**Background**

A rental firm hires out sewer inspection equipment to contractors and town drainage crews. It needs a tethered, six-wheeled video crawler with a steerable camera that can be raised inside the pipe. Operators change weekly, and units are dragged, dropped in manholes and hosed down. A unit in the workshop earns nothing.

**Goals**

- Inspect round pipes from DN300 to DN1000, with the camera within 150 mm of the pipe's centre in all of them.
- Aim the camera at any point of the wall, from straight ahead to square abeam. Bring its own light, and show the way back when reversing.
- Drive at 32 m/min in DN400 and larger, climb 30 degrees, and haul 150 N of tether drag on the level.
- Carry an optional 1.25 kg profiler beside the camera. It has its own cells, and mounts with two M5 screws 16 mm apart and a 4 mm dowel 8 mm behind their line.
- Let the hirer change it over between pipe sizes on site, with hand keys and without opening a sealed space.
- Weigh 23.5 kg in its large-pipe form.

**Constraints**

- At most 900 mm long and 330 mm wide in any form.
- The 8 mm tether ends in a plug with an M22x1 nut. It brings 110 V DC, of which the crawler may draw 260 W, with data on the same two cores and an earth on a third.
- A stuck crawler is pulled out by its tether, with 2,900 N.
- A nose-first landing puts 93 N upward on the foremost point. The camera must not take it.
- IP68 at 10 m depth, in sewage and grit.
- 150 units a year. This is a premium product: reliability and easy repair count for more than purchase price.

**Design reasoning**

**What the pipe asks for**

I take the loads at 27 kg, or 265 N, in case the mass target slips.

- A 30 degree slope takes 265 × sin 30 = 132 N. Tether drag takes 150 N, and sets the drive.
- A jerk on the tether puts 2,900 N through every piece from plug to hull.
- DN300 sets the stowed height, and DN1000 the lift's reach.

**Wheels and drive**

1. *Two wheel sizes.* Wheels 206 mm across suit DN400 and up, but at 292 mm over the rims they can't enter DN300. There the end axles take 111 mm wheels, like the middle ones. All six axles end in the same 11 mm square with one M5 screw, so a change opens no seal.

2. *Small middle wheels.* The axles stand 145 mm apart, too close for three 206 mm wheels in line. The middle wheels run inboard, with 11 mm between their faces and the large tyres. They reach 12.5 mm below the hull, so at a ledge a driven wheel touches first.

3. *One motor a side.* Six hub motors would put six motors and their cables in the wet. Two 90 W gearmotors steer by skidding. Each is 123 mm long and the hull 100 mm wide, so they lie lengthwise and turn the middle axles through 1.5:1 bevels.
   - The motor gives 8 N m; × 1.5, less losses, leaves 11 N m a side. Pull is 2 × 11 / 0.103 = 214 N.
   - Speed is 75 / 1.5 = 50 rpm, or 32 m/min.

4. *Gears to the end axles.* Chains would need tensioners. Five equal spur gears a side, module 1.25 with 58 teeth, fill the 72.5 mm steps exactly and turn all wheels one way. If one end wheel takes the whole 17 N m peak, a tooth carries 17 / 0.03625 = 469 N.

5. *Axles.* A 6002 bearing inside and a 6203 outside carry each 420 stainless axle. With the crawler on two large wheels, the outer bearing sees 132 × 79.5 / 20.5 = 512 N, small for its size. Two lip seals run back to back on a hardened, ground 16 mm track.

**Raising a level camera**

6. *Parallelogram.* In DN300 only about 173 mm remains between deck and roof, so a single-stage mast with 235 mm of stroke can't stow. A plain boom would tip the camera through 87 degrees. Two 232 mm arms and two links keep it level, and lay it down ahead of the hull.

7. *Lift drive.* With every lift part counted at the arm's end, the torque is (1.9 + 1.25 + 3.2) × 9.81 × 0.232 = 14.5 N m. A 2 N m gearmotor and a 25:1 worm of about 44% efficiency give 22 N m. The worm's lead angle of 4.6 degrees holds the lift without a brake. Two 50 N gas springs add about 3.8 N m at the bottom. The wheel slips on a tolerance ring at 35 N m, before a knock breaks a tooth.

**Aiming and lighting**

8. *Pan and tilt.* Endless pan about the pipe's axis and 90 degrees of tilt each way reach every point asked for. Even if the whole 1.9 kg camera hung 30 mm off an axis, it would need 0.56 N m. Pan gives 0.7 and tilt 0.6 N m. Both have slip clutches, for hands that twist the head.

9. *Light.* Twelve LEDs stand above the camera, four round its lens, and two face back for the rear camera. The front lamps dim to half at 55 C, which protects them in a dry, still pipe.

**Surviving the tether and the manhole**

10. *Tether swivel.* A fixed socket would bend the tether sharply in the shaft. The barrel swings 90 degrees upward on two polymer bushes: 1,450 / (12 × 6) = 20 MPa. Its hollow right pin passes the cores. Four M3 screws hold the socket, at 725 / 5.03 = 144 MPa.

11. *Bails.* A 6 mm spring-hard wire hoop encloses the lowered camera. At its sockets, 46.5 × 195.5 / 21.2 = 430 MPa. Annealed 304 would stay bent; this wire yields at about 1,100. The 93 N also lift the tip some 10 mm, and under a level hoop the lowered camera would then touch the ground on small wheels. So the hoop slopes down from its sockets to a tip 10 mm lower. It latches there and folds up as a handle. A rear bail lifts with the tether.

**Power, cables and water**

12. The converter and braking resistor give their heat to the deck. One cable, 270 mm between glands, feeds the carrier and bows out as the arms rise; a slip ring passes power and video to the camera. Hull and camera are filled with dry gas, and pressure sensors report a leak.

**Making 150 a year**

- *Hull, deck, covers, housings, arms, camera bodies:* milled 6061-T6, anodised. Die-casting tools would be spread over too few pieces. The hull's bay, up to 80 mm deep, has 11 mm corners for a stout cutter.
- *Axles, hubs, pins:* turned stainless.
- *Wheel-drive spur gears, and worms:* 42CrMo4, hobbed or threaded from pre-hardened bar, so nothing distorts afterward.
- *Rims:* turned aluminium. *Tyres:* compression-moulded natural rubber, with grooves that open outward to leave the mould.
- *Links, bail arms, cheek plates, board tray:* laser-cut.
- *Front bail:* bent wire, welded only at its tails, so that it stays hard where it works.
- *Bought:* gearmotors, bevels, lift wheel, bearings, seals, gas springs, slip ring, converter, modem, cameras.

**Assembly and service**

1. Fit axles, gears and idlers; close the side covers and press in the seals.
2. Fit motors with their brackets, then tail and swivel, then the boards on their tray.
3. Build the lift drive in its housing, mount it on the deck, and close the deck.
4. Fit arms, carrier, links and gas springs, then lamp module and camera.
5. Fit bails and wheels; fill with gas, calibrate and immerse.

The camera comes off by one threaded collar. Wheels need only hex keys. The right swivel pin is slow to replace: the cores' sleeve must first be drawn back into the hull. The cores must also be parted from their plug and earth terminal in the bay, and drawn out with the socket.

**Check against the brief**

- *DN300 to DN1000:* met. For DN300 each crawler comes with a kit of four more small wheels with their hubs and washers, which isn't counted in the model or its mass. With the camera centred in DN300, the lamp module's edge lies 120 mm from the centre, of 150.
- *Camera within 150 mm of centre:* met. In DN1000 it stays 122 mm low, or 134 mm for the floor view below, the worst case.
- *Aim:* met, except near the top of the lift's travel. There the camera stands over the hull, which hides the pipe's floor from a lens turned square down. A lift preset lowers the lens by 12 mm for that view: it then looks down between the hull's nose and the hoop's latches, 122 + 12 = 134 mm low in DN1000. How much the front wheels still hide to either side is to be tested.
- *Forward light:* fitted, with 19 × 2 = 38 W ahead and four LEDs that turn with the lens. Whether they light a DN1000 wall has to be worked out and tested.
- *Rear view:* met with the lift raised, but missed near its lowest position, where the cross plate between the arms shadows the rear lamps. Their LEDs must move into the rear housing, beside the camera they serve; their windows, seals and cooling there have to be worked out.
- *32 m/min:* met on large wheels. The small ones give 17.
- *30 degrees and 150 N:* met by the drive, at 214 N. The 6 A limit below leaves 214 × 6 / 7.6 = 169 N at full speed, and the whole 214 N when driven slower. Grip on slime is to be tested, as haul and slope each need a friction coefficient of nearly 0.6, and the haul 0.65 at 23.5 kg.
- *Profiler:* its mount is drawn as asked, and its weight is met, at 14.5 of 22 N m. Its room under the carrier with the lift lowered is to be tested.
- *Change on site:* met.
- *Mass 23.5 kg:* missed. The estimate is 26.8 kg, the price of solid milled housings and four large wheels. Hull, covers, housings and wheels must lose 3.3 kg; which walls can spare it has to be worked out.
- *Size:* met, 798 × 292 mm.
- *Tether plug:* the socket has the M22x1 thread, and pins for all three cores. Their layout must be asked of the buyer.
- *260 W:* met by calculation, through a limit in the controller. With 9 A for the drive, full speed with all lamps would take about 279 W at 24 V. Rated driving would take about 245 W, or 272 W with a converter of about 90% efficiency. So the controller holds the drive to 6 A, taken on the bridges' supply, and to 5 A while the lift runs. With the converter's loss that makes (279 − 3 × 24) / 0.9 = 230 W, or (279 − 4 × 24 + 22) / 0.9 = 228 W. The converter's true loss is to be tested.
- *2,900 N:* met by calculation. In a straight pull the bushes bear 20 MPa, and acetal yields near 60; the socket's screws bear 144, and even A2-50 yields at 210. Up the shaft, each lower tail screw bears 2,900 × 36 / (2 × 30 × 14.2) = 123 MPa.
- *93 N landing:* the wire holds by calculation, at 430 of about 1,100 MPa. Its tip gives some 10 mm, which the hoop's slope makes up for: the pressed tip stands level with the sockets. That costs 10 mm of ground clearance. The few millimetres this leaves under the camera on small wheels, and the room on large ones, are to be tested. They hold for an upright camera: panned onto its side, it hangs 52.5 − 37 = 15.5 mm lower and would touch the ground on small wheels. So a stow preset turns it upright before the crawler goes down a manhole; a camera left on its side isn't protected. This stays open until lowering the lift turns it upright by itself, or the hoop hangs lower.
- *IP68 at 10 m:* to be tested; the rotary seals are the risk. The water's 0.98 bar less 0.4 of fill gas leaves 0.58, above the 0.5 usual for type A lip seals. So the axle seals must become a pressure-rated type, and the lift and pan seals be checked, before immersion. Hosing needs a jet test too.
- *Reliability:* not shown; the life of seals, gears and slip ring has to be worked out.
- *Price:* not costed.

**Open points**

The model that follows lacks four of the changes named above: the rear LEDs' move into the rear housing, the loss of 3.3 kg, pressure-rated axle seals, and protection for a camera left on its side. All hold up its release.

design.py (build123d, millimetres) builds the pieces and their assembly, and ends with product, the parts list, where each made piece names the folder of its shop programs. Its other words: bodies: what moves as one, the first standing still; joins: how the copies of a body hold; joints: a tree, each at 0 in the pose drawn; stops: copies that meet at the end of a range; loops: pins that close a linkage; couples: gears, screws, belts and cables; rolls: how it runs on the floor; cables: drawn only; order: each copy with the way it comes from, and how far; show: about six seconds of the product at work; along: threaded on before the wire is fixed; yearly: how many are made in a year; spec: the ratings, loads, sizes and flows of such a product; drives: what moves each axis; tools: tool points with their payload. Part 1 of 5:

FILE: design.py
"""Six-wheeled pipe inspection crawler with a parallelogram lift and a pan-and-tilt camera.

x points to the rear and is 0 at the middle axle; the left side is -y.
A piece that stands across the robot has its z along the way out from the centre plane.
"""
import functools
import math

from build123d import *


X, Y, Z = (1, 0, 0), (0, 1, 0), (0, 0, 1)
FORE, LEFT, DOWN = (-1, 0, 0), (0, -1, 0), (0, 0, -1)
SIDES = (-1, 1)
CUT = Mode.SUBTRACT


def polar(radius, count, first=0):
    """Points evenly spaced on a circle."""
    turns = [math.radians(first + 360 * k / count) for k in range(count)]
    return [(radius * math.cos(t), radius * math.sin(t)) for t in turns]


def quad(a, b):
    """The four corners of a centred pattern."""
    return [(i * a, j * b) for i in SIDES for j in SIDES]


def box(a0, a1, b0, b1, corner=0):
    """The outline of a rectangle. A third number at a corner is its radius or, if negative, its chamfer."""
    return [(a0, b0, corner), (a1, b0, corner), (a1, b1, corner), (a0, b1, corner)]


def both(half):
    """An outline that is symmetric about its first axis, from its upper half."""
    return [*half, *[(p[0], -p[1], *p[2:]) for p in reversed(half)]]


def across(half):
    """An outline that is symmetric about its second axis, from its right half."""
    return [*half, *[(-p[0], *p[1:]) for p in reversed(half)]]


def obround(length, width):
    return box(-length / 2, length / 2, -width / 2, width / 2, width / 2)


def gland(r, z):
    """The corners of a groove for a 1.5 mm O-ring in a turned face of radius r, toward +z."""
    return [(r, z), (r - GROOVE_DEPTH, z), (r - GROOVE_DEPTH, z + GLAND_W), (r, z + GLAND_W)]


# Screws: pitch, clearance hole, head diameter, counterbore, key
METRIC = {1.6: (0.35, 1.8, 3, 3.4, 1.5), 2: (0.4, 2.3, 3.8, 4.2, 1.5), 2.5: (0.45, 2.8, 4.5, 4.9, 2), 3: (0.5, 3.4, 5.5, 6, 2.5),
          4: (0.7, 4.5, 7, 7.6, 3), 5: (0.8, 5.5, 8.5, 9.5, 4), 6: (1, 6.6, 10, 11, 5), 10: (1, 11, 16, 18, 8), 12: (1.5, 13, 18, 20, 10)}
SUNK_HEAD = 2.24  # countersunk head over thread diameter, ISO 10642

# Seals
CORD, GROOVE_W, GROOVE_DEPTH, GLAND_W = 1.5, 2.2, 1.15, 2
PANE_GAP, PANE_ROOM = 1.2, 2.1  # a round window's O-ring grips its rim, squeezed by a fifth; the glass is free to grow, and water presses it onto a shoulder

# Earth bonds: serrated washers (bore, outside, thickness) bite into spot faces that are left bare
BOND_WASHERS, BOND_CONE = {4: (4.3, 7, 0.5), 5: (5.3, 9, 0.6)}, 0.35  # under cap heads; the height that one takes under a countersunk head
TAG, TAG_T, TAG_TURN = (3.2, 6, 7), 0.5, 135  # a solder tag's hole, ring and reach

# Bearings and shaft seals (bore, outside, width)
B6002, B6203, B6803, B7901, B6801, B6804, B695 = (15, 32, 9), (17, 40, 12), (17, 26, 5), (12, 24, 6), (12, 21, 5), (20, 32, 7), (5, 13, 4)
HK2010, AXLE_SEAL, LIFT_SEAL, PAN_SEAL = (20, 26, 10), (16, 28, 5), (16, 28, 7), (22, 35, 7)
TIGHT, SLIDING = 0.01, 0.02  # a bearing's ring on a k5 or N7 seat, and in an H7 bore
POTTING, END_FLOAT, WORM_FLOAT = 0.06, 0.15, 0.05  # play for epoxy round an insert; a shaft's and a worm's play between their bearings
JOURNAL, SEAL_TRACK, SHAFT_NOSE, SEAL_RAMP = 8.5 + TIGHT / 2, 8, 7.3, 2  # a shaft's radii step down toward its end: a bearing passes over the lips' track, and a lip over the square

# Hull
AXLE_PITCH, AXLE_Z = 145, 103
AXLES = (-AXLE_PITCH, 0, AXLE_PITCH)
IDLERS = (-AXLE_PITCH / 2, AXLE_PITCH / 2)
HULL_FRONT, HULL_REAR, HULL_Y, HULL_HALF_HEIGHT = -198, 200, 50, 43
HULL_BOTTOM, HULL_TOP = AXLE_Z - HULL_HALF_HEIGHT, AXLE_Z + HULL_HALF_HEIGHT
NOSE_X, NOSE_Y, HULL_CORNER = -180, 38, 11  # the lowered carrier sinks into the nose
HULL_RAKE = (157, 17)  # behind the rear axle the underside rises, to this far under the axles' level
BAY_FRONT, BAY_REAR, BAY_Y, BAY_FLOOR, SUMP_FLOOR, LEDGE_Z = -173, 184, 30, 76, 66, 118
SUMPS = ((BAY_FRONT, -53), (-25, 25), (53, 152))
EARTH_SCREW = (178.5, -6, LEDGE_Z)  # its seat and thread are left bare
GEAR_FLOOR, GEAR_ROOM, FLANK_SEAL = 39, 38.5, 40.7
CUSP_Z = 36  # the cover screws stand between the gears
COVER_T, AXLE_BOSS_D, AXLE_BOSS_TOP, BEARING_BOSS_D, BEARING_BOSS_TOP, IDLER_BOSS_D, IDLER_BOSS_TOP = 8, 36, 73.3, 47, 65, 20, 61
COVER_Y = HULL_Y + COVER_T
COVER_SCREWS = [(x, s * z) for x, z in ((-179, CUSP_Z), *[(k * AXLE_PITCH / 4, CUSP_Z) for k in (-3, -1, 1, 3)], (192, 9)) for s in SIDES]
COVER_BONDS, COVER_PLAIN = COVER_SCREWS[:2], COVER_SCREWS[2:]  # the front pair earths the cover
JACKING_HOLES = [(-191, 0), (193, 0)]  # two M5 screws lift the cover off its pins
EAR_END, EAR_H = -256, 26  # the side cover reaches past the hull to carry the front bail
GUARD_X, GUARD_STOP, GUARD_LATCH = -214, 15, (30, 16)  # the bail hinges clear of a 4-inch wheel, between two stop screws; a latch on each side lies ahead of and under the pivot
GUARD_SCREWS = [(GUARD_X, s * GUARD_STOP) for s in SIDES]
HULL_VALVE = (HULL_REAR, -43, AXLE_Z)
HULL_BLANKS = [(s * y, z) for s in SIDES for y, z in ((45, 135), (39, 119))]  # screws that blank the threads for a towed accessory
VENTS = [(x, 20) for x in IDLERS]  # the fill gas passes between gear rooms and bay

# Deck
DECK_TOP, RAIL_TOP, DECK_REAR, SPIGOT_H = 152, 158, 202, 2.5
DECK_SCREWS = [(x, s * 44) for x in (-190, -118, -27, 100, 193) for s in SIDES]
DECK_BONDS = DECK_SCREWS[:2] + DECK_SCREWS[-2:]  # the corner screws earth the deck
SLING_PIN = (-66, 152)
DECK_WINDOW, SENSOR_PORT, POCKET_TOP = box(115, 165, -27, 27, 9), (47, -16), HULL_TOP + 1.5
CAN_PORT, CAN_FOOT_SCREWS, CAN_SEAL = (-65, 0), [(-65, s * 15.5) for s in SIDES], box(-76, -54, -21, 21, 8)  # the lift motor's plug passes down into the bay
HOUSING_SCREWS = [(x, s * 25) for x in (64, 100, 174) for s in SIDES]
HOUSING_BONDS, HOUSING_PLAIN = HOUSING_SCREWS[-2:], HOUSING_SCREWS[:-2]  # the rear pair earths the housing
HOUSING_SEAL = both([(38.3, 32.3, 6), (109.5, 32.3, 5), (109.5, 42.5, 5), (173, 42.5, 6), (182.5, 33.5, 6)])
DECK_SEAL = box(BAY_FRONT - 3, BAY_REAR + 3, -BAY_Y - 3, BAY_Y + 3, HULL_CORNER + 3)

# Wheel drives
GEAR_M, GEAR_Z, GEAR_IN, GEAR_OUT, BACKLASH = 1.25, 58, 41, 49, 0.12
GEAR_HOLES, GEAR_HOLE_D = polar(23, 6, 30), 14
AXLE_SQUARE, SQUARE_IN, AXLE_END, INNER_BEARING_Y, CROWN_BORE = 11, 74, 88.5, 31, B6002[0]
KEY_W, KEY_L, KEY_SUNK, KEY_PROUD = 5, 8, 3, 2.3  # DIN 6885 B for shafts of 12 to 17 mm: its depth in shaft and hub
MOTOR_KEY, MOTOR_KEY_TOP, PINION_KEY_WAY = (3, 12, 24), 6.2, 6.4  # width, from, to; DIN 6885 for a 10 mm shaft
GEAR_KEY_Y, CROWN_KEY_Y = 45.4, 25
IDLER_PIN, IDLER_BUSH = (10, 24), (10, 14, 10)
PIN_SEAT, PIN_FLOAT = (IDLER_PIN[0] + SLIDING, 6.5), 0.5  # the front pin locates the cover; the rear one stands in a slot along the gears' line, whose flanks take the teeth's load
BEVEL_M, PINION_Z, CROWN_Z, BEVEL_FACE = 1.5, 20, 30, 8
MOTOR_Y, MOTOR_X, MOTOR_D, MOTOR_L, MOTOR_SHAFT, MOTOR_PILOT = 4, 49, 42, 123, 10, 25
MOTOR_SCREWS = polar(17.5, 4, 45)
MOTOR_SCREW_HOLE, MOTOR_SCREW_BORE, MOTOR_SCREW_SUNK = 4.3, 7.4, 4.2  # ISO 273 fine, as the pilot centres the motor; the counterbore leaves 0.8 of wall to the needle bearings
BRACKET_T, BRACKET_W, BRACKET_BOLTS, BRACKET_SEAT, TRAY_BOLTS = 23.5, 25.5, 20.5, 67, 12
BRACKET_X = MOTOR_X - BRACKET_T / 2
BRACKET_SCREWS = [(s * BRACKET_X, s * MOTOR_Y + k * BRACKET_BOLTS) for s in SIDES for k in SIDES]
BRACKET_SHOULDER = 16  # two shoulder screws in reamed holes set each bracket on the crown gear's axis
THRUST_WASHER = (20.2, 36, 1.5)  # it lies on the bracket's face, and sets the pinion's mounting distance
CROWN_SET, PINION_BACK, PINION_END = 21.5, MOTOR_X - BRACKET_T - THRUST_WASHER[2], 45.8  # the pinion's hub runs in two needle bearings, and ends 0.7 short of the motor's pilot

# Electronics
TRAY_Z, TRAY_T, BOARD_T, BOARD_GAP = 128, 3, 1.6, 3
TRAY_TOP = TRAY_Z + TRAY_T
TRAY = both([(-160, 29, 6), (148, 29, 5), (148, 20, 3), (182, 20, 6)])
TRAY_SCREWS = [(s * BRACKET_X, s * MOTOR_Y + k * TRAY_BOLTS) for s in SIDES for k in SIDES]
TRAY_WINDOW = box(-8, 30, -16, 16, 6)  # to grease the bevel gears
DRIVE_BOARD_X, DRIVE_BOARD_ENDS, DRIVE_BOARD_Y = -82, (-68, 100), 26
DRIVE_BOARD_HOLES = [(end - s * 5, k * 21) for s, end in zip(SIDES, DRIVE_BOARD_ENDS) for k in SIDES]
SUPPLY_PINS, MOTOR_PLUG_Y, MOTOR_PLUG_ROOM = (5.5, 10.5), 9, 10  # a mated Micro-Fit 43025 plug stands 7.5 out of its header, and 10.3 over the board
BOARD_TOP, DRIVE_BOARD_FRONT, DRIVE_BOARD_REAR = TRAY_TOP + BOARD_GAP + BOARD_T, *[DRIVE_BOARD_X + end for end in DRIVE_BOARD_ENDS]
DECK_POCKET = [(DRIVE_BOARD_FRONT + 1, -27, 9), (DRIVE_BOARD_REAR + MOTOR_PLUG_ROOM, -27, 9), (DRIVE_BOARD_REAR + MOTOR_PLUG_ROOM, 27, 9), (DRIVE_BOARD_FRONT - MOTOR_PLUG_ROOM, 27, 9),
               (DRIVE_BOARD_FRONT - MOTOR_PLUG_ROOM, -3, 3.2), (DRIVE_BOARD_FRONT + 1, -3, 3.2)]  # it clears both motor plugs, and leaves the braking resistor its seat
LIFT_PLUG, CABLE_PLUG, MODEM_PLUG, ANGLE_PLUG, BRAKE_PLUG = (34, 17.5), (71, 16.5), (80, -21), (56, -21.5), (22, -21)  # the mouths of plugs that go in from the side
CONVERTER_X, CONVERTER, CONVERTER_HOLES, GAP_PAD_T = 82, (57.9, 36.8, 12.7), quad(23.6, 13.1), 1.4  # a DOSA quarter brick: its pins down in a board of its own, its base plate up against the deck, through a squeezed 2 mm pad
PIN_ROW, PIN_PITCH, PIN_L, PIN_PLAY = 25.4, 3.81, 4.5, 0.3  # the inputs lie to the rear, toward the line board
CONVERTER_PINS = [*[(PIN_ROW, k * PIN_PITCH, 1) for k in (-2, 0, 2)],  # x, y, diameter: plus in, enable, minus in
                  *[(-PIN_ROW, k * PIN_PITCH, 1.5 if abs(k) == 2 else 1) for k in (2, 1, 0, -1, -2)]]  # minus out, minus sense, trim, plus sense, plus out
CONVERTER_BOARD = [(30, -24, 2), (30, 19.5, 2), (-40, 19.5, 2), (-40, -10.5, 2), (-30, -19.5, 2), (3, -19.5, 2), (7.5, -24, 2)]
CONVERTER_IN, CONVERTER_OUT, LEAD_HOLES = [(17, -21), (12.2, -21)], [(-36, 11), (-36, 5)], (1.25, 1.7)  # plus and minus, for leads of 0.75 and 1.5 mm2
PIN_WINDOW = box(CONVERTER_X - 29, CONVERTER_X + 29, -10, 10, 2)  # the tray stays 1.6 clear of every pin
CONVERTER_TOP = BOARD_TOP + CONVERTER[2]
MODEM_X, MODEM, MODEM_HOLES = 131, (36, 40, 11.5), [(-13, -15), (13, 15)]
LINE_BOARD_X, LINE_BOARD, LINE_BOARD_HOLES = 166, box(-15, 15, -20, 20, 3), [(10, -15), (10, 15)]
LINE_PLUG_X, LINE_PLUG_Y, LINE_TAP = -8, 19.5, (-12, 0)
BOARD_POSTS, CONVERTER_POSTS, MODULE_TAPS = [[(x0 + x, y) for x0, places in lot for x, y in places] for lot in (
    ((DRIVE_BOARD_X, DRIVE_BOARD_HOLES), (LINE_BOARD_X, LINE_BOARD_HOLES)), ((CONVERTER_X, CONVERTER_HOLES),), ((MODEM_X, MODEM_HOLES),))]
# The braking resistor hangs under the deck on thermal grease. At 68 W its case stands 34 K over a deck of 55 C, where it bears 80 W
BRAKE_SCREW, BRAKE_BODY, BRAKE_T = (-165.5, -14), (-5.3, 15.4, -7.9, 7.9), 5  # TO-247

# Wheels: sections as (radius, distance from the centre plane)
HUB_BOLTS, RIM_BOLTS = polar(20, 3), polar(48, 6)
SMALL_HUB_BOLTS, SPARE_BOLTS, SMALL_RIM_BOLTS = polar(19, 3, 90), polar(19, 3, 30), polar(35, 4)
HUB_FACE, RIM_FLOOR, RIM_STEP, RIM_FACE, RIM_JOINT, TYRE_IN = 89, 123, 132, 146, 128, 103
LONG_HUB = [(5.5, SQUARE_IN), (16, SQUARE_IN, -1), (16, 102), (25, 108), (25, 119, -0.5), (10, 119, -0.5), (10, HUB_FACE), (5.5, HUB_FACE)]
SHORT_HUB = [(5.5, SQUARE_IN), (24, SQUARE_IN, -0.5), (24, 85, -0.5), (11, 85), (11, HUB_FACE, -0.5), (5.5, HUB_FACE)]
OUTER_RIM = [(10, 119), (25.1, 119), (25.1, 117.5), (38.9, 117.5, -1), (38.9, RIM_JOINT), (62.5, RIM_JOINT, -1), (62.5, 143), (65.5, 143), (65.5, RIM_FACE, 1),
             (61.5, RIM_FACE, 1), (59, 133.5), (56.5, 133.5), (56, RIM_STEP), (38, RIM_STEP, 1), (34.5, RIM_FLOOR, 1.5), (10, RIM_FLOOR, -0.5)]
INNER_RIM = [(39, 121), (69, 121, 2), (72, 110), (74, TYRE_IN, 1), (79, TYRE_IN, 1), (79, 106), (77, 106), (77, RIM_JOINT, -2), (39, RIM_JOINT, -0.5)]
TYRE_R, TYRE_CROWN, LUGS = AXLE_Z, 115, 28
TYRE_BED = [(79, TYRE_IN), (79, 106), (77, 106), (77, RIM_JOINT, -2), (61.2, RIM_JOINT), (61.2, 143), (64.2, 143), (64.2, 145)]  # moulded 2% under the rim
TYRE_SKIN = [(65.5, RIM_FACE), (78, 145), (102, 126), (TYRE_R, TYRE_CROWN), (102, TYRE_IN)]
TYRE_GROOVE = ([(67, 147), (75, 140), (93, 123), (94.5, 117), (106, 117), (106, 147)], (1.4, 5.2))  # floor, half widths
TYRE_NOTCH = ([(92, 102), (106, 102), (106, 111.5), (94.5, 111.5)], (4.2, 5.2))
SMALL_FACE, SMALL_IN, SMALL_JOINT, SMALL_R, SMALL_CROWN, SMALL_LUGS = 92, 62, 77, 55.5, 70, 22
SMALL_RIM = [(11.05, 85), (25, 85), (25, SMALL_JOINT), (38.5, SMALL_JOINT, -0.5), (38.5, 90), (41.5, 90), (41.5, SMALL_FACE, 0.5), (30.5, SMALL_FACE), (28, HUB_FACE), (11.05, HUB_FACE)]
SMALL_RING = [(25, SMALL_IN, -0.5), (41.5, SMALL_IN, -0.5), (41.5, 64), (38.5, 64), (38.5, SMALL_JOINT, -0.5), (25, SMALL_JOINT, -0.5)]
SMALL_BED = [(41.5, SMALL_IN), (41.5, 64), (37.7, 64), (37.7, 90), (40.6, 90), (40.6, 91.2)]
SMALL_SKIN = [(41.5, SMALL_FACE), (46, 91), (55, 79), (SMALL_R, SMALL_CROWN), (55, SMALL_IN)]
SMALL_GROOVE = ([(43, 93), (45, 88.5), (51.5, 78), (52, 71.5), (58, 71.5), (58, 93)], (0.9, 2.2))
SMALL_NOTCH = ([(51, 61), (58, 61), (58, 68), (52, 68)], (1.9, 2.2))
HUB_WASHER = [(2.75, 0), (12, 0), (12, 3, -0.5), (2.75, 3)]

# Lift
PIVOT, LINK_PIVOT, ARM_L, ARM_ANGLE = (64, 198), (23, 170), 232, 59
ARM_LOWEST, ARM_HIGHEST = -1, 86  # 235 mm of rise, from stop to stop
ARM_Y, ARM_T, LINK_Y, LINK_T, LINK_W = 44, 8, 48.3, 5, 13
ARM_OUT = ARM_Y + ARM_T
ARM_PADS, ARM_FACE = (39, 221), ARM_OUT + 1.5  # both ends of an arm are thicker
ARM = [(-15, 13, 9), (10, 14.5, 40), (64, 28, 30), (172, 27, 25), (208, 5, 20), (ARM_L + 7.5, 7.5, 7), (ARM_L + 7.5, -7.5, 7), (211, -9, 20), (172, 10, 25), (66, 10, 30), (14, -12.5, 30), (-15, -13, 9)]
ARM_SLIT, ARM_CLAMP, ARM_CLAMP_Y, ARM_CLAMP_SEAT, ARM_RECESS = (18, 2.6), -10.5, 47.6, 7, 1.5
ARM_PLAY = 0.12  # an arm slides onto its square, and its clamp screw draws the slit shut on the flats
STUD, PLATE_SCREWS = (66, 20), [(133, 22), (158, 22)]
PLATE = (107, 163, 17, 27)  # from, to, underside, top
LINK_SLOT = (124, 190, 5)
PIN_D, PIN_SHOULDER, BOSS_Y, PIVOT_BOSS_D = 6, 6.2, 47, 16
LONG_SHOULDER, SHOULDER_SUNK = 8.2, 1.6  # sunk in its boss, the shoulder leaves links and rear bail 0.6 of end play, which covers the scatter of their plate
LINK_BUSH, ROD_BUSH = (PIN_D, 8, LINK_T), (10, 12, 15)
LUG_IN, LUG_OUT, LUG_R = 18.5, 36.5, 8
SPRING_FOOT, SPRING_Y, SPRING_L, SPRING_STROKE, EYE_T = (-164, 165), 33, 265, 100, 6
# The worm set bears 330 MPa on its flanks at the rated 22 N m. Its wheel slips on a tolerance ring at 35 N m, which is 1750 N of thrust
WORM_M, WORM_D, WHEEL_Z, WHEEL_FACE, WORM_PLAY = 1.6, 20, 25, 14, 0.06  # the play in modules
WORM_Z = PIVOT[1] - (WORM_M * WHEEL_Z + WORM_D) / 2
WHEEL_OD, WHEEL_BORE, WHEEL_SEAT, WHEEL_WALL = 44, 22, 10, 22.5  # the seat's radius; the room's walls from the pivot
WORM_THREAD, WORM_SET, WORM_NECK, WORM_SEAT = 12, -20.5, 7.8, B7901[0] / 2 + TIGHT / 2
WORM_TIP = WORM_D / 2 + WORM_M
WORM_FULL = WORM_THREAD - (WORM_TIP - WORM_NECK)  # both worms' ends are chamfered to the neck, so that the thread runs out blunt
FLANGE_X, FLANGE_L, FLANGE_D, FLANGE_EARS, FLANGE_REACH = 25, 15.5, 29, (6, 10), 17  # its ears are trapped between housing and cover
WORM_NOSE, WORM_TAIL = FLANGE_X + FLANGE_L - PIVOT[0], (B7901[0] - SLIDING) / 2  # the tail slides into its bearing, with retaining compound
LIFT_WORM = [(3, WORM_NOSE - B7901[2]), (WORM_SEAT, WORM_NOSE - B7901[2], -0.4), (WORM_SEAT, WORM_NOSE), (WORM_NECK, WORM_NOSE), (WORM_NECK, -WORM_THREAD), (WORM_TIP, -WORM_FULL),
             (WORM_TIP, WORM_FULL), (WORM_NECK, WORM_THREAD), (WORM_NECK, WHEEL_WALL - WORM_FLOAT), (WORM_TAIL, WHEEL_WALL - WORM_FLOAT), (WORM_TAIL, WHEEL_WALL + B7901[2], -0.4),
             (0, WHEEL_WALL + B7901[2]), (0, -14.2), (3, -16)]
LIFT_MOTOR, LIFT_MOTOR_SCREWS = (26, 100), polar(8.5, 2, 90)
FLANGE_R, FLANGE_SEAT = FLANGE_D / 2 - 0.03, (B7901[1] + SLIDING) / 2
WORM_FLANGE = [(6, 0), (FLANGE_R, 0, -0.3), *gland(FLANGE_R, 2), (FLANGE_R, FLANGE_EARS[0]), *[(FLANGE_REACH + 5.3, z) for z in FLANGE_EARS], (FLANGE_R, FLANGE_EARS[1]), *gland(FLANGE_R, 12.2),
               (FLANGE_R, FLANGE_L, -0.3), (FLANGE_SEAT, FLANGE_L, -0.3), (FLANGE_SEAT, FLANGE_L - B7901[2]), (11, FLANGE_L - B7901[2]), (11, 4), (6, 4)]
NOSE_HALF, CAP_IN, CAP_OUT, CAP_BORE, CAP_SCREWS = 35, 24, 42, 31, polar(18.5, 3)
CAP_SEAT = (B6803[1] + SLIDING) / 2
LIFT_CAP = [(CAP_SEAT, CAP_IN, -0.3), (15.47, CAP_IN, -0.5), *gland(15.47, 31), (15.47, NOSE_HALF), (22, NOSE_HALF), (22, CAP_OUT, 1.5), (LIFT_SEAL[1] / 2, CAP_OUT, -0.4), (LIFT_SEAL[1] / 2, 34.5),
            (11, 34.5), (11, CAP_IN + B6803[2]), (CAP_SEAT, CAP_IN + B6803[2])]
SHAFT_END, LIFT_COLLAR = ARM_FACE - ARM_RECESS - 0.3, 13
SHAFT_STEPS = [(JOURNAL, CAP_IN + B6803[2] + 0.5, -0.3), (SEAL_TRACK, CAP_IN + B6803[2] + 0.5), (SEAL_TRACK, ARM_Y - SEAL_RAMP), (SHAFT_NOSE, ARM_Y), (SHAFT_NOSE, SHAFT_END, -0.4), (0, SHAFT_END)]
LIFT_SHAFT = [*[(r, -y, *chamfer) for r, y, *chamfer in reversed(SHAFT_STEPS)], (JOURNAL, -CAP_IN), (WHEEL_SEAT, -CAP_IN, -0.3), (WHEEL_SEAT, -LIFT_COLLAR), (12, -LIFT_COLLAR), (12, -WHEEL_FACE / 2),
              (WHEEL_SEAT, -WHEEL_FACE / 2), (WHEEL_SEAT, CAP_IN - END_FLOAT, -0.8), (JOURNAL, CAP_IN - END_FLOAT), *SHAFT_STEPS]
STOP_PIN, STOP_END, STOP_Y = (8, 35), 0.8, 16.2  # a dowel in the lift shaft hangs plumb at half travel, and its chamfered end meets the room's walls
STOP_PLAY, STOP_VENT = 0.04, 3  # it slides in with retaining compound, and the stop pushes it against its hole's floor; the vent lets the air out and a punch in
STOP_SWING = math.radians(ARM_HIGHEST - ARM_LOWEST) / 2
STOP_REACH = (WHEEL_WALL - STOP_PIN[0] / 2 * math.cos(STOP_SWING)) / math.sin(STOP_SWING) + STOP_END
STOP_LEAN = math.radians(ARM_ANGLE - ARM_LOWEST) - STOP_SWING
LIFT_SPACER = box(WHEEL_SEAT + 0.05, 13, WHEEL_FACE / 2, STOP_Y - STOP_PIN[0] / 2 - 0.1)
LIFT_MAGNET, TILT_MAGNET, ANGLE_SENSOR = (20, 26, 4), (12, 18, 3), (8.5, 10, 4)  # rings magnetised across, each read from its rim
ARM_WASHER = [(3.3, 0), (9.9, 0), (9.9, 3.6, -0.4), (6.75, 3.6), (3.3, 0.15)]
TOP_ROD = [(0, -ARM_Y - 3), (3.98, -ARM_Y - 3, -0.4), (3.98, -ARM_Y), (4.97, -ARM_Y, -0.3), (4.97, ARM_Y, -0.3), (3.98, ARM_Y), (3.98, ARM_Y + 3, -0.4), (0, ARM_Y + 3)]
ROD_SPACER = [(5, LUG_OUT + 0.2), (7.5, LUG_OUT + 0.2, -0.5), (7.5, ARM_Y, -0.5), (5, ARM_Y)]
STUD_SEAT = 3  # the spring pin stands in the arm
SPRING_PIN = [(0, 26.8), (5, 26.8, -0.6), (5, 29.8), (2.98, 29.8), (2.98, ARM_Y + STUD_SEAT, -0.3), (0, ARM_Y + STUD_SEAT)]
SPRING_SPACER = [(3, 36.2), (5.5, 36.2, -0.5), (5.5, ARM_Y, -0.5), (3, ARM_Y)]

# Rear housing, lift motor cover and cable cap
HOUSING_FRONT, HOUSING_WIDE, HOUSING_REAR, HOUSING_Y, HOUSING_TOP, HOUSING_CHAMFER = 35, 106, 186, 46, 212, 8.5
HOUSING_PLAN = both([(HOUSING_WIDE, HOUSING_Y), (175, HOUSING_Y), (HOUSING_REAR, 36)])
HOUSING_NOSE = [(HOUSING_FRONT, DECK_TOP), (HOUSING_WIDE, DECK_TOP), (HOUSING_WIDE, HOUSING_TOP), (97, HOUSING_TOP, 14), (83, 222, 8), (45, 222, 8), (HOUSING_FRONT, 211)]
HOUSING_SKIRT = [(HOUSING_REAR - 2, DECK_TOP), (DECK_REAR, DECK_TOP), (DECK_REAR, 158), (HOUSING_REAR, 166, 5.5), (HOUSING_REAR, 172), (HOUSING_REAR - 2, 172)]
SKIRT_NOTCH, LABEL_RECESS = box(-7, 7, 164, 175, 3.2), box(153, 166, -34, 34, 3.2)
WHEEL_ROOM = [(PIVOT[0] + x, *rest) for x, *rest in both([(-WHEEL_WALL, 23, 6.2), (-9, 23, 6.2), (-5, 21), (5, 21), (9, 23, 6.2), (WHEEL_WALL, 23, 6.2)])]
WHEEL_CEILING, WHEEL_VAULT = 213.5, ((17.5, 217.5), (12, 220.5))  # half length and height of each step over the wheel
REAR_ROOM, REAR_CEILING = both([(96, 19, 6.5), (114, 19, 4), (114, 36, 6.5), (166, 36, 6.5)]), 202
REAR_EYE_Z, REAR_BEZEL, REAR_BEZEL_T, REAR_BEZEL_SCREWS, REAR_SEAL = 186, (14.5, 15), 5, quad(10.5, 11), 11.5
CAN_FRONT, CAN_Y, CAN_TOP, CAN_FLANGE, CAP_H = -81, 24, 200, 11, 26
CAN_SCREWS = [(s * 29, z) for s in SIDES for z in (158, 200)]
CAP_X, CABLE_CAP = 130, [(-19, 0), (19, 0), (19, CAP_H - 10), (9, CAP_H), (-13, CAP_H), (-19, CAP_H - 6)]
CABLE_CAP_Y, CABLE_CAP_SCREWS, CABLE_CAP_SEAT, CAP_GLAND_Z, CAP_SEAL = 14, quad(14, 9.5), 15, 11.5, 9.5

# Carrier: x from its front face, z from the camera's axis
CARRIER_X, CAMERA_Z = -113, 330
CARRIER_LOW, CARRIER_HIGH, CARRIER_Y, CARRIER_WAIST = 39, 44, 35, 30
CARRIER_BOTTOM, CARRIER_STEP, CARRIER_SHELF, CARRIER_TOP = -28, 23, 56, 63
CARRIER_GLAND_Z, RISER_X, RISER_SEAL, CARRIER_RIB = 41, 13, 8.5, 4
RIB_RELIEF = 2.2  # the cutter runs out past the rib's foot, and leaves no feather edge
TOOL_X, TOOL_SCREW_Y, TOOL_DOWEL_X = 8, 8, 16  # two M5 threads and a dowel hole in the underside take a profiler with its own cells
SOCKET_SCREWS, SOCKET_DOWEL, DOWEL_L = polar(16, 4, 45), (16, 0), 14  # the dowel enters 9 mm from home, the collar's thread 7 mm

# Pan axis: sections as (radius, distance ahead of the carrier)
COLLAR_THREAD, COLLAR_THREADED = (44, 1.5), (8, 14)
CAMERA_SOCKET = [(8, -6), (11.97, -6, -0.4), *gland(11.97, -4), (11.97, 0), (21, 0), (21, 4), (22, 4), (22, 15, -1), (10, 15, -0.6), (10, 5), (8, 5)]
COLLAR = [(22.3, 1, -1), (27, 1, -1), (27, 22), (25, 25), (11.5, 25), (11.5, 20), (20.5, 20), (20.5, 18), (22.3, 18),
          (22.3, COLLAR_THREADED[1]), (22, COLLAR_THREADED[1]), (22, COLLAR_THREADED[0]), (22.3, COLLAR_THREADED[0])]
COLLAR_FLUTES, COLLAR_FLUTE_D, COLLAR_FLUTE_L = polar(31, 8, 22.5), 13, 16
NECK_END, PAN_BEARINGS, PAN_CLIPS, CLIP_T, PAN_TEETH = 26, (33.5, 43), (50, 59.3), 1.2, (52.5, 57.5)
PAN_SEAT = (B6804[0] - SLIDING) / 2  # g6: the load stands still on the inner rings, so they slide on, between shoulder and circlip; the outer rings turn, and are pressed in
SPINDLE = [(7, 5.2), (9.97, 5.2, -0.5), *gland(9.97, 9), (9.97, 15), (20, 15), (20, 20), (11, 20), (11, PAN_BEARINGS[0], -0.4), (PAN_SEAT, PAN_BEARINGS[0]),
           *[p for z in (PAN_CLIPS[0], PAN_CLIPS[1] - 0.1) for p in ((PAN_SEAT, z), (9.5, z), (9.5, z + CLIP_T + 0.1), (PAN_SEAT, z + CLIP_T + 0.1))], (PAN_SEAT, 62, -0.5), (6.25, 62), (6.25, 15), (7, 15)]
WAVE_SPRING = (20.4, 26, 0.45, 3)  # bore, outside, strip, turns; 3 high when free and 1.8 as fitted: its 400 N let the pan gear slip at 1.1 N m, which is 0.25 at the motor
PAN_M, PAN_GEAR_Z, PAN_PINION_Z, PAN_BACKLASH = 0.5, 80, 17, 0.06
PAN_MOTOR_Y, PAN_PLATE_AT, PAN_PLATE_T = PAN_M * (PAN_GEAR_Z + PAN_PINION_Z) / 2, 60, 1.5
PAN_POSTS = [(27, s * 15) for s in SIDES]
N20, N20_SCREWS, N20_BORE, N20_FLAT = (12, 10, 30), (-4.5, 4.5), 3.02, 1  # its shaft is 3 across, with a flat
CAMERA_BOARD, CAMERA_BOARD_AT = box(-31, 17.5, -24, 24, 5), 71
CAMERA_POSTS = [(-26, -19), (-26, 19), (12, -20.5), (12, 20.5)]
PAN_PLUG, TILT_PLUG, ZOOM_PLUG, HEAD_LAMP_PLUG, SENSOR_PLUG = (13, 0), (-16.3, 19.8), (-5, 12), (1, 19.8), (11.5, 12)

# Camera: x from the tilt axis
TILT_X = -252
FORK_FRONT, FORK_REAR, FORK_ROOT, BACK_T = -36, 87, 43.5, 9
CAMERA_Y, CAMERA_H, FORK_Y, CHEEK_Y, HEAD_Y = 52.5, 37, 41, 27.3, 27
CAMERA_SECTION = box(-CAMERA_Y, CAMERA_Y, -CAMERA_H, CAMERA_H, FORK_Y - CAMERA_Y)
ROOT_ROOM, ROOT_FLOOR, ROOT_SEAL = box(-33, 33, -26, 26, 5.5), 46.5, box(-35.5, 35.5, -28.5, 28.5, 8)
CHEEK_ROOM, CHEEK_FLOOR, CHEEK_SEAL, COVER_ROOM = box(-28, 79, -24.5, 24.5, 6.5), 36, box(-30.4, 81.4, -26.9, 26.9, 9), 50
CHEEK_WIRE = (57, -14)
CAMERA_COVER_SCREWS, CAMERA_COVER_SEAT = [(x, s * 32) for x in (-25, 26, 77) for s in SIDES], 43
BACK_SCREWS, BACK_SEAT, BACK_L = quad(25, 33), 4, CARRIER_X - NECK_END - TILT_X - FORK_REAR
CAMERA_BACK = [(16 - TIGHT / 2, 0, -0.4), (59, 0), (59, BACK_T), (33.5, BACK_T), (33.5, BACK_T + 1.5), (27, BACK_T + 8, 6), (27, BACK_L, -1), (17.5, BACK_L, -0.4), (17.5, 18.8), (16 - TIGHT / 2, 18.8), (16 - TIGHT / 2, 11.5), (14, 11.5),
               (14, BACK_T), (16 - TIGHT / 2, BACK_T)]
VALVE_X, CLEAT_SCREWS = 52, (66, 74)
CLEAT = [(62, 0), (79, 0), (79, 2.5, 1.5), (90, 5, 1), (90, 8, 1), (79, 5), (62, 5, 1.5)]
HEAD_H, HEAD_FRONT, HEAD_REAR, BEZEL_T = 37, -28, 35, 5
HEAD = both([(HEAD_FRONT, 30), (-21, HEAD_H, 6), (13, HEAD_H, 16), (HEAD_REAR, 17, 14)])
HEAD_FINS, HEAD_FIN = [-16 + 5 * k for k in range(6)], (2.6, 2.5)
HEAD_ROOM, HEAD_FLOOR, HEAD_SEAL = box(-19, 19, -21, 21, 5.5), 29, box(-21.4, 21.4, -23.4, 23.4, 8)
BEZEL_SCREWS, BEZEL_HALF, PANE_PLATE_T = quad(23.3, 26.3), 30, 1.5  # the windows go into the bezel from outside, and a plate keeps them there against the fill gas
LENS_SHOULDER, LED_SHOULDER, LENS_OPENING, LED_OPENING = 22.6, 6.4, 23, 7  # the bores behind the glasses, and before them
HEAD_LEDS, HEAD_BOARD_HOLES, LENS_GLASS, LED_GLASS = quad(13, 15.5), [(0, -16.5), (0, 16.5)], (25, 2), (8, 2)
ZOOM_SCREWS, ZOOM_SEAT = (-8, 16), 28
TILT_M, TILT_WHEEL_Z, TILT_WORM_D, TILT_FACE, TILT_Y, TILT_HUB = 0.8, 28, 10, 5, 42, 38
CLUTCH_SPRING, CLUTCH_H = (10.2, 20, 0.8), 0.94  # 1.35 high when free: its 750 N let the tilt wheel slip at 1.2 N m
CLUTCH_END, TILT_SEAT, TRUNNION_GLAND = TILT_Y + TILT_FACE / 2 + CLUTCH_H, B6801[0] / 2 + TIGHT / 2, 27.8
TRUNNION_ROOT = [(5.015, 19.5, -0.3), (5.015, HEAD_Y), (TILT_SEAT, HEAD_Y), *gland(TILT_SEAT, TRUNNION_GLAND)]
DRIVE_TRUNNION = [(0, 19.5), *TRUNNION_ROOT, (TILT_SEAT, TILT_HUB), (4.99, TILT_HUB), (4.99, CLUTCH_END, -0.3), (0, CLUTCH_END)]  # a puller takes its thread
CABLE_TRUNNION = [(3.5, 19.5, -0.4), *TRUNNION_ROOT, (TILT_SEAT, 39.8), (5, 39.8), (5, 41.3), (TILT_SEAT, 41.3), (TILT_SEAT, 42.5, -0.3), (3.5, 42.5, -0.6)]  # the head's plugs pass its bore; a puller takes its groove
TILT_WORM_Z, TILT_THREAD, TILT_BEARING_X, TILT_MOTOR_X, TILT_LEAF = -(TILT_M * TILT_WHEEL_Z + TILT_WORM_D) / 2, 7, 12.5, 20.5, 1.5
TILT_JOURNAL = B695[0] / 2 + 0.003  # k5
TILT_WORM_TIP, TILT_NECK = TILT_WORM_D / 2 + TILT_M, 3.7
TILT_WORM_HALF = [(TILT_WORM_TIP, TILT_THREAD - (TILT_WORM_TIP - TILT_NECK)), (TILT_NECK, TILT_THREAD), (TILT_NECK, TILT_BEARING_X - WORM_FLOAT / 2), (TILT_JOURNAL, TILT_BEARING_X - WORM_FLOAT / 2),
                  (TILT_JOURNAL, 16.3, -0.2), (0, 16.3)]
TILT_WORM, TILT_SLOT = both(TILT_WORM_HALF), 11  # the motor's flat drives it by a slot, and takes no thrust
TILT_BLOCK, TILT_FOOT, TILT_FOOT_T = 7.8, 7.5, 5  # half the height of a bearing block; its foot's end and thickness
TILT_BRACKET_SCREWS = [(s * (TILT_BEARING_X + TILT_MOTOR_X) / 2, z) for s in SIDES for z in (-4.5, 3.5)]

# Lamp module: x from its front face, z from its middle
LAMP_X, LAMP_L, LAMP_W, LAMP_H = -130, 59, 82, 56
LAMP_Z = CAMERA_Z + CARRIER_TOP + LAMP_H / 2
LAMP_SCREW_X, LAMP_SCREW_Y, LAMP_SEAT = -90, 25, 14
LAMP_FLUTES, LAMP_FLUTE, LAMP_FLUTE_W = ((19, 30.5), (4, 36.5), (-11, 34.5)), (7, 26), 7  # height and floor of each; from, to; width
LAMP_TOP_FLUTE_Y, LAMP_TOP_FLOOR = 16, 24.5
LAMP_LEDS = [(y, s * 4.75) for y in [9.5 * (k - 2.5) for k in range(6)] for s in SIDES]
LENS, LAMP_PAD_T = (9, 6), 0.5  # a collimator on each LED, and a gap pad under each board
LAMP_DEPTH = LAMP_PAD_T + BOARD_T + LENS[1] + 0.2
LAMP_BEZEL_T, LAMP_GLASS, LAMP_SEAL, LAMP_ROOM = 5, (69, 43, 3), obround(65.4, 39.4), (61, 35, LAMP_DEPTH)  # the glass lies on the O-ring, free to grow
LAMP_GASKET_T, LAMP_GASKET_FITTED = 0.5, 0.4  # it cushions the glass under the bezel
LAMP_BEZEL_SCREWS = [(-37.4, 0), (37.4, 0), *quad(12, 24.4)]
LAMP_BOARD_HOLES, LAMP_WIRE = quad(18.5, 12.6), 13
PORT_Y, PORT_Z, PORT_BEZEL, PORT_SCREWS, PORT_GLASS = 13, -1, (66, 28, 5), 29, (18, 2)
PORT_ROOM, PORT_SEAL, PORT_BOARD_HOLES, PORT_WIRE = (44, 18, LAMP_DEPTH), obround(50, 24), [(-5.5, 0), (5.5, 0)], -4.5
PORT_BACKING, PORT_OPENING = (46, 20), 15  # a plate in a rebate of the body is the shoulder behind both glasses

# Tail, tether swivel and bails
SWIVEL, BARREL_R, BARREL_L, BARREL_FLAT, BARREL_SHOULDER = (236, 130), 22, 50, 16.2, 17.5
TAIL_Y, TAIL_GAP, CHEEK_PLATE_T = 31, 17.3, 3
TAIL = [(HULL_REAR, AXLE_Z - HULL_RAKE[1]), (250, 105), (250, HULL_TOP, 12), (HULL_REAR, HULL_TOP)]
CHEEK_PLATE = [(HULL_REAR + 1, 112, 1), (250, 112, 10), (250, HULL_TOP, 12), (HULL_REAR + 1, HULL_TOP, 1)]
CHEEK_SCREWS, TAIL_SCREWS, TAIL_SEAT = [(212, 136), (207, 118)], [(s * 9, z) for s in SIDES for z in (116, 139)], 208
TAIL_PORT, TAIL_SEAL, TAIL_EYE = (24, SWIVEL[1]), 5, (219, 108)
SWIVEL_STEP, SWIVEL_FLAT, SWIVEL_END = 21, 4.2, 35  # inside the cores' port the bore steps down, so that the inner O-ring passes it untouched
# The barrel rocks on polymer bushes, at 20 MPa under the tether's 2900 N. A greased felt ring keeps grit off each bush, and behind the bush
# an O-ring runs on a track of its own, which is smaller than the journal and bears no load
SWIVEL_BUSH, SWIVEL_FLANGE, SWIVEL_WIPER = (12, 14, 6), (20, 1), (19.5, 26, 1.3)  # bore, outside, length under the flange; the flange; the felt, before it is squeezed to 1.1
SWIVEL_CORD, SWIVEL_GLAND, SWIVEL_TRACK, SWIVEL_NOSE = 2, 2.7, 5.4, 6.2  # the cord is squeezed by 0.4
BUSH_END = BARREL_FLAT - SWIVEL_BUSH[2]
SWIVEL_PIN = [(3, SWIVEL_NOSE, -0.3), (SWIVEL_TRACK - 0.5, SWIVEL_NOSE), (SWIVEL_TRACK, SWIVEL_NOSE + 1.2), (SWIVEL_TRACK, BUSH_END - 0.4), (5.98, BUSH_END + 0.2), (5.98, TAIL_GAP),
              (6.48, TAIL_GAP, -0.2), *gland(6.48, 18.2), (6.48, SWIVEL_STEP), (6.98, SWIVEL_STEP, -0.2), *gland(6.98, 27.7), (6.98, TAIL_Y),
              (5, TAIL_Y), (5, SWIVEL_END, -0.6), (0, SWIVEL_END), (0, 27.6), (3, 25.8)]
SWIVEL_LINER = (5.2, 6 - POTTING, 15.5)  # it keeps the twisting cores off the steel
BARREL_FLOOR, SHELL_FOOT, TAG_R = 22, 37, 9.8  # an earth tag is screwed to each of these faces, in the dry room behind the insert
BARREL = [(0, -BARREL_R), (BARREL_R, -BARREL_R, BARREL_R), (BARREL_R, BARREL_L, -0.8), (13, BARREL_L, -0.8), (13, BARREL_FLOOR), (6, BARREL_FLOOR), (6, -6), (0, -9.6)]
TETHER_THREAD, TETHER_SLEEVE = (22, 1), (4, 5 - POTTING, 53)  # for the tether plug's nut; the cores' sleeve stands out into the bay on a bead of peelable silicone, and is drawn back to free the pin
SOCKET_SHELL = [(7.5, SHELL_FOOT), (12.97, SHELL_FOOT, -0.5), *gland(12.97, 45.5), (12.97, BARREL_L), (21, BARREL_L), (21, 54, -0.8), (10.2, 54), (10.2, 56.5), (11, 56.5), (11, 63, -0.7), (9.8, 63),
                (9.8, 70, -0.6), (7.5, 70, -0.4)]
SHELL_SCREWS, SHELL_SCALLOPS, SHELL_SCALLOP_D, BARREL_GRUB = polar(17, 4, 45), polar(25, 4), 14, 33
BAIL_Y, BAIL_T, BAIL_LOW, BAIL_HIGH, BOW_Z = 59.5, 6, 150, 165, 155
BAIL_PIVOT, BAIL_END = (180, (BAIL_LOW + BAIL_HIGH) / 2), (BAIL_HIGH - BAIL_LOW) / 2  # the bail hinges behind a 4-inch wheel, and lifts with the tether
BAIL_PAD, BAIL_SEAT, BAIL_LUG_Y, BAIL_SLEEVE_T = (164, 190), BAIL_Y - (LONG_SHOULDER - SHOULDER_SUNK - BAIL_T) / 2, 61.7, 0.5  # it rests on a ledge behind the pad, and stands upright against a lug
BAIL_ARM = [(BAIL_PIVOT[0] - BAIL_END, BAIL_LOW, BAIL_END), (267, BAIL_LOW), (267, BOW_Z), (302, BOW_Z), (302, 161, 1), (280, BAIL_HIGH), (BAIL_PIVOT[0] - BAIL_END, BAIL_HIGH, BAIL_END)]
BOW_SCREWS, SLEEVE = (279, 292), (BAIL_PAD[1] + 1.5, 247)
BOW = (267, 340, 67, 9, 55)  # from, to, half width, bar width, corner radius
# Lowered nose first, the crawler puts 93 N across the front bail's tip: 430 MPa in spring-hard wire that is latched on both sides and yields at 1100
GUARD_D, GUARD_Z, GUARD_Y, GUARD_END, GUARD_LEG, GUARD_CORNER, GUARD_TURN = 6, 97, 68, GUARD_X - 10, 202, 14, 58
GUARD_DROP = 10  # the tip hangs this far under the sockets, and a landing presses it level with them
GUARD_SOCKET = (GUARD_D + 0.1, 10, 36)  # bore, outside, length; the wire is welded only at its tail, where nothing bends it, and stays hard at the socket's mouth
GUARD_RANGE, GUARD_LUG_Y, GUARD_LUG_T, GUARD_HUB, GUARD_TONGUE = (0, 90), COVER_Y + 1, 4, 22, (38, 23)  # it is latched forward, and folds up as a handle
PLUNGER_THREAD, PLUNGER_PIN, PLUNGER_Y = (10, 17), 5, COVER_Y + 0.5  # an index plunger: its thread, its pin and travel, and its thread's end
DISC_SPRING, DISCS = (6.2, 12.5, 0.5), 5  # 4.25 high when free and 3.2 as fitted: 245 N, and 0.55 N m of friction a side against 0.1 of weight
DISC_H = (COVER_Y + LONG_SHOULDER - GUARD_LUG_Y - GUARD_LUG_T) / DISCS

def on_arm(along, off=0, start=PIVOT):
    """x and z of a point that lies along an arm or link, and off its line."""
    c, s = math.cos(math.radians(ARM_ANGLE)), math.sin(math.radians(ARM_ANGLE))
    return start[0] - along * c + off * s, start[1] + along * s + off * c


ARM_TIP, LINK_TIP, SPRING_HEAD = on_arm(ARM_L), on_arm(ARM_L, 0, LINK_PIVOT), on_arm(*STUD)
SPRING_FITTED = math.dist(SPRING_FOOT, SPRING_HEAD)
SPRING_WAY = ((SPRING_HEAD[0] - SPRING_FOOT[0]) / SPRING_FITTED, 0, (SPRING_HEAD[1] - SPRING_FOOT[1]) / SPRING_FITTED)
ARM_WAY = (on_arm(1)[0] - PIVOT[0], 0, on_arm(1)[1] - PIVOT[1])


# Features

def corners(points):
    """The lines and arcs of an outline, each as (start, middle of an arc or None, end)."""
    turns = []
    for before, here, after in zip(points[-1:] + points[:-1], points, points[1:] + points[:1]):
        p, size = Vector(*here[:2]), here[2] if len(here) > 2 else 0
        if not size:
            turns.append((p, None, p))
            continue
        a, b = (Vector(*before[:2]) - p).normalized(), (Vector(*after[:2]) - p).normalized()
        half = math.radians(a.get_angle(b)) / 2
        leg = size / math.tan(half) if size > 0 else -size
        middle = p + (a + b).normalized() * (size / math.sin(half) - size) if size > 0 else None
        turns.append((p + a * leg, middle, p + b * leg))
    runs = [run for turn, after in zip(turns, turns[1:] + turns[:1]) for run in (turn, (turn[2], None, after[0]))]
    return [run for run in runs if (run[0] - run[2]).length > 1e-6]


def outline(shape):
    """A face in the XY plane, from a list of corners."""
    if isinstance(shape, Face):
        return shape
    return Face(Wire([Edge.make_line(a, b) if middle is None else Edge.make_three_point_arc(a, middle, b) for a, middle, b in corners(list(shape))]))


def disc(d, centre=(0, 0)):
    return Face(Wire.make_circle(d / 2, Plane((*centre, 0))))


def plane(axis, level):
    """The sketch plane across an axis: y and z across x, x and z across y, x and y across z."""
    return {X: Plane.YZ.offset(level), Y: Plane.XZ.offset(-level), Z: Plane.XY.offset(level)}[axis]


def prism(axis, start, end, shape, mode=Mode.ADD):
    """Extrudes an outline along an axis."""
    return extrude(plane(axis, min(start, end)) * outline(shape), abs(end - start), dir=axis, mode=mode)


def turned(section, mode=Mode.ADD):
    """Revolves a section of (radius, z) about z."""
    return revolve(Plane.XZ * outline(section), Axis.Z, mode=mode)


def at(point, way=Z, spin=0, first=None):
    """The place whose z points along way; its x points up if way lies along x, and else along x."""
    return Location(Plane(point, x_dir=first or (Z if way[0] else X), z_dir=way)) * Rot(0, 0, spin)


def holes(section, way, points):
    """Sinks holes of a section of (radius, depth) at points, along way."""
    tool = Solid.revolve(Plane.XZ * outline([(0, section[0][1]), *section, *([(0, section[-1][1])] if section[-1][0] else [])]), 360, Axis.Z)
    add([at(p, way) * tool for p in points], mode=CUT)


def plain(d, depth):
    return [(d / 2, 0), (d / 2, depth)]


def seat(d, depth, lead=0.4):
    """A bore with a lead-in."""
    return [(d / 2 + lead, 0), (d / 2, lead), (d / 2, depth)]


def drilled(d, depth):
    return [*plain(d, depth), (0, depth + 0.3 * d)]


def tapped(d, depth):
    """A blind thread, and the tapping drill's room under it."""
    pitch = METRIC[d][0]
    return [*plain(d, depth), ((d - pitch) / 2, depth), *drilled(d - pitch, depth + 1.7 * pitch)[1:]]


def clear(d, depth):
    return plain(METRIC[d][1], depth)


def counterbored(d, sunk, depth):
    return [*plain(METRIC[d][3], sunk), (METRIC[d][1] / 2, sunk), (METRIC[d][1] / 2, depth)]


def countersunk(d, depth):
    head, hole = SUNK_HEAD * d / 2, METRIC[d][1] / 2
    return [(head, 0), (hole, head - hole), (hole, depth)]


def bonded(d, depth):
    """A countersink with room for a serrated cone under the head."""
    (head, _), (hole, sunk), _ = countersunk(d, depth)
    return [(head + BOND_CONE, 0), (hole, sunk + BOND_CONE), (hole, depth)]


def pane_room(glass):
    """The room of a round window and of the O-ring on its rim, with a lead-in."""
    return seat(glass[0] + 2 * PANE_GAP, PANE_ROOM, 0.2)


def groove(axis, face, inward, path):
    """Sinks a groove for O-ring cord into a face, along the edge of an outline."""
    line = outline(path).outer_wire()
    band = Face(line.offset_2d(GROOVE_W / 2), [line.offset_2d(-GROOVE_W / 2)])
    prism(axis, face, face + inward * GROOVE_DEPTH, band, CUT)


def flank(r, z=0):
    """The outline that runs round the five gears of one side at radius r, and dips at the cover screws."""
    step = AXLE_PITCH / 2
    reach = math.hypot(step / 2, CUSP_Z)
    dx, dz = r * step / 2 / reach, r * CUSP_Z / reach
    arcs = [((s * (AXLE_PITCH - dx), dz), (s * (AXLE_PITCH + r), 0), (s * (AXLE_PITCH - dx), -dz)) for s in SIDES]
    for s in SIDES:
        arcs += [((k * step - dx, s * dz), (k * step, s * r), (k * step + dx, s * dz)) for k in (-1, 0, 1)]
        arcs += [((k * step + dx, s * dz), ((k + 0.5) * step, s * (CUSP_Z - reach + r)), ((k + 1) * step - dx, s * dz)) for k in (-2, -1, 0, 1)]
    return Face(Wire([Edge.make_three_point_arc(*[(a, b + z) for a, b in arc]) for arc in arcs]))


def half_tooth(r, module, teeth, backlash):
    """Half the angle that a 20 degree involute tooth takes at radius r."""
    pitch, pressure = module * teeth / 2, math.radians(20)
    roll = math.acos(min(1, pitch * math.cos(pressure) / r))
    return (math.pi * module / 2 - backlash) / (2 * pitch) + math.tan(pressure) - pressure - math.tan(roll) + roll


def toothed(module, teeth, backlash=BACKLASH, turn=0, tip=None):
    """The outline of a spur gear with a tooth on x."""
    pitch = module * teeth / 2
    root, tip = pitch - 1.25 * module, tip or pitch + module
    foot = max(root, pitch * math.cos(math.radians(20)))
    edges = []
    for k in range(teeth):
        def point(r, side, k=k):
            angle = math.radians(turn) + 2 * math.pi * k / teeth + side * half_tooth(r, module, teeth, backlash)
            return r * math.cos(angle), r * math.sin(angle)
        for side in SIDES:
            edges.append(Edge.make_three_point_arc(point(foot, side), point((foot + tip) / 2, side), point(tip, side)))
            if foot > root:
                edges.append(Edge.make_line(point(root, side), point(foot, side)))
        edges += [Edge.make_line(point(tip, -1), point(tip, 1)), Edge.make_line(point(root, 1), point(root, -1, k + 1))]
    return Face(Wire(edges))


def lead_angle(module, d):
    return math.degrees(math.atan(module / d))


def worm_wheel_teeth(module, teeth, worm_d, middle, width, tip=None):
    """Right-handed teeth at the worm's lead angle, with one toward -y."""
    twist = math.degrees(width * module / worm_d / (module * teeth / 2))
    add(Pos(0, 0, middle - width / 2) * Solid.extrude_linear_with_rotation(toothed(module, teeth, WORM_PLAY * module, -90 - twist / 2, tip), (0, 0, 0), (0, 0, width), twist))


def worm_gap(module):
    """The width of a worm's groove at its root."""
    return module * (math.pi / 2 + WORM_PLAY - 2.5 * math.tan(math.radians(20)))


def worm_thread(module, d, start, end):
    """Cuts a right-handed single groove that passes +x at z = 0."""
    lead, root, out = math.pi * module, d / 2 - 1.25 * module, d / 2 + 1.1 * module
    low, high = worm_gap(module) / 2, worm_gap(module) / 2 + (out - root) * math.tan(math.radians(20))
    section = Plane.XZ * outline([(root, -low), (out, -high), (out, high), (root, low)])
    one = Solid.sweep(section, Wire([Edge.make_helix(lead, lead, d / 2)]), is_frenet=True)
    room = Solid.make_cylinder(d, end - start, Plane.XY.offset(start))
    for k in range(math.floor((start - high) / lead), math.ceil((end + high) / lead)):
        add((Pos(0, 0, k * lead) * one) & room, mode=CUT)


def keyway(start, end, top, width=KEY_W):
    prism(Z, start, end, box(0, top, -width / 2, width / 2), CUT)
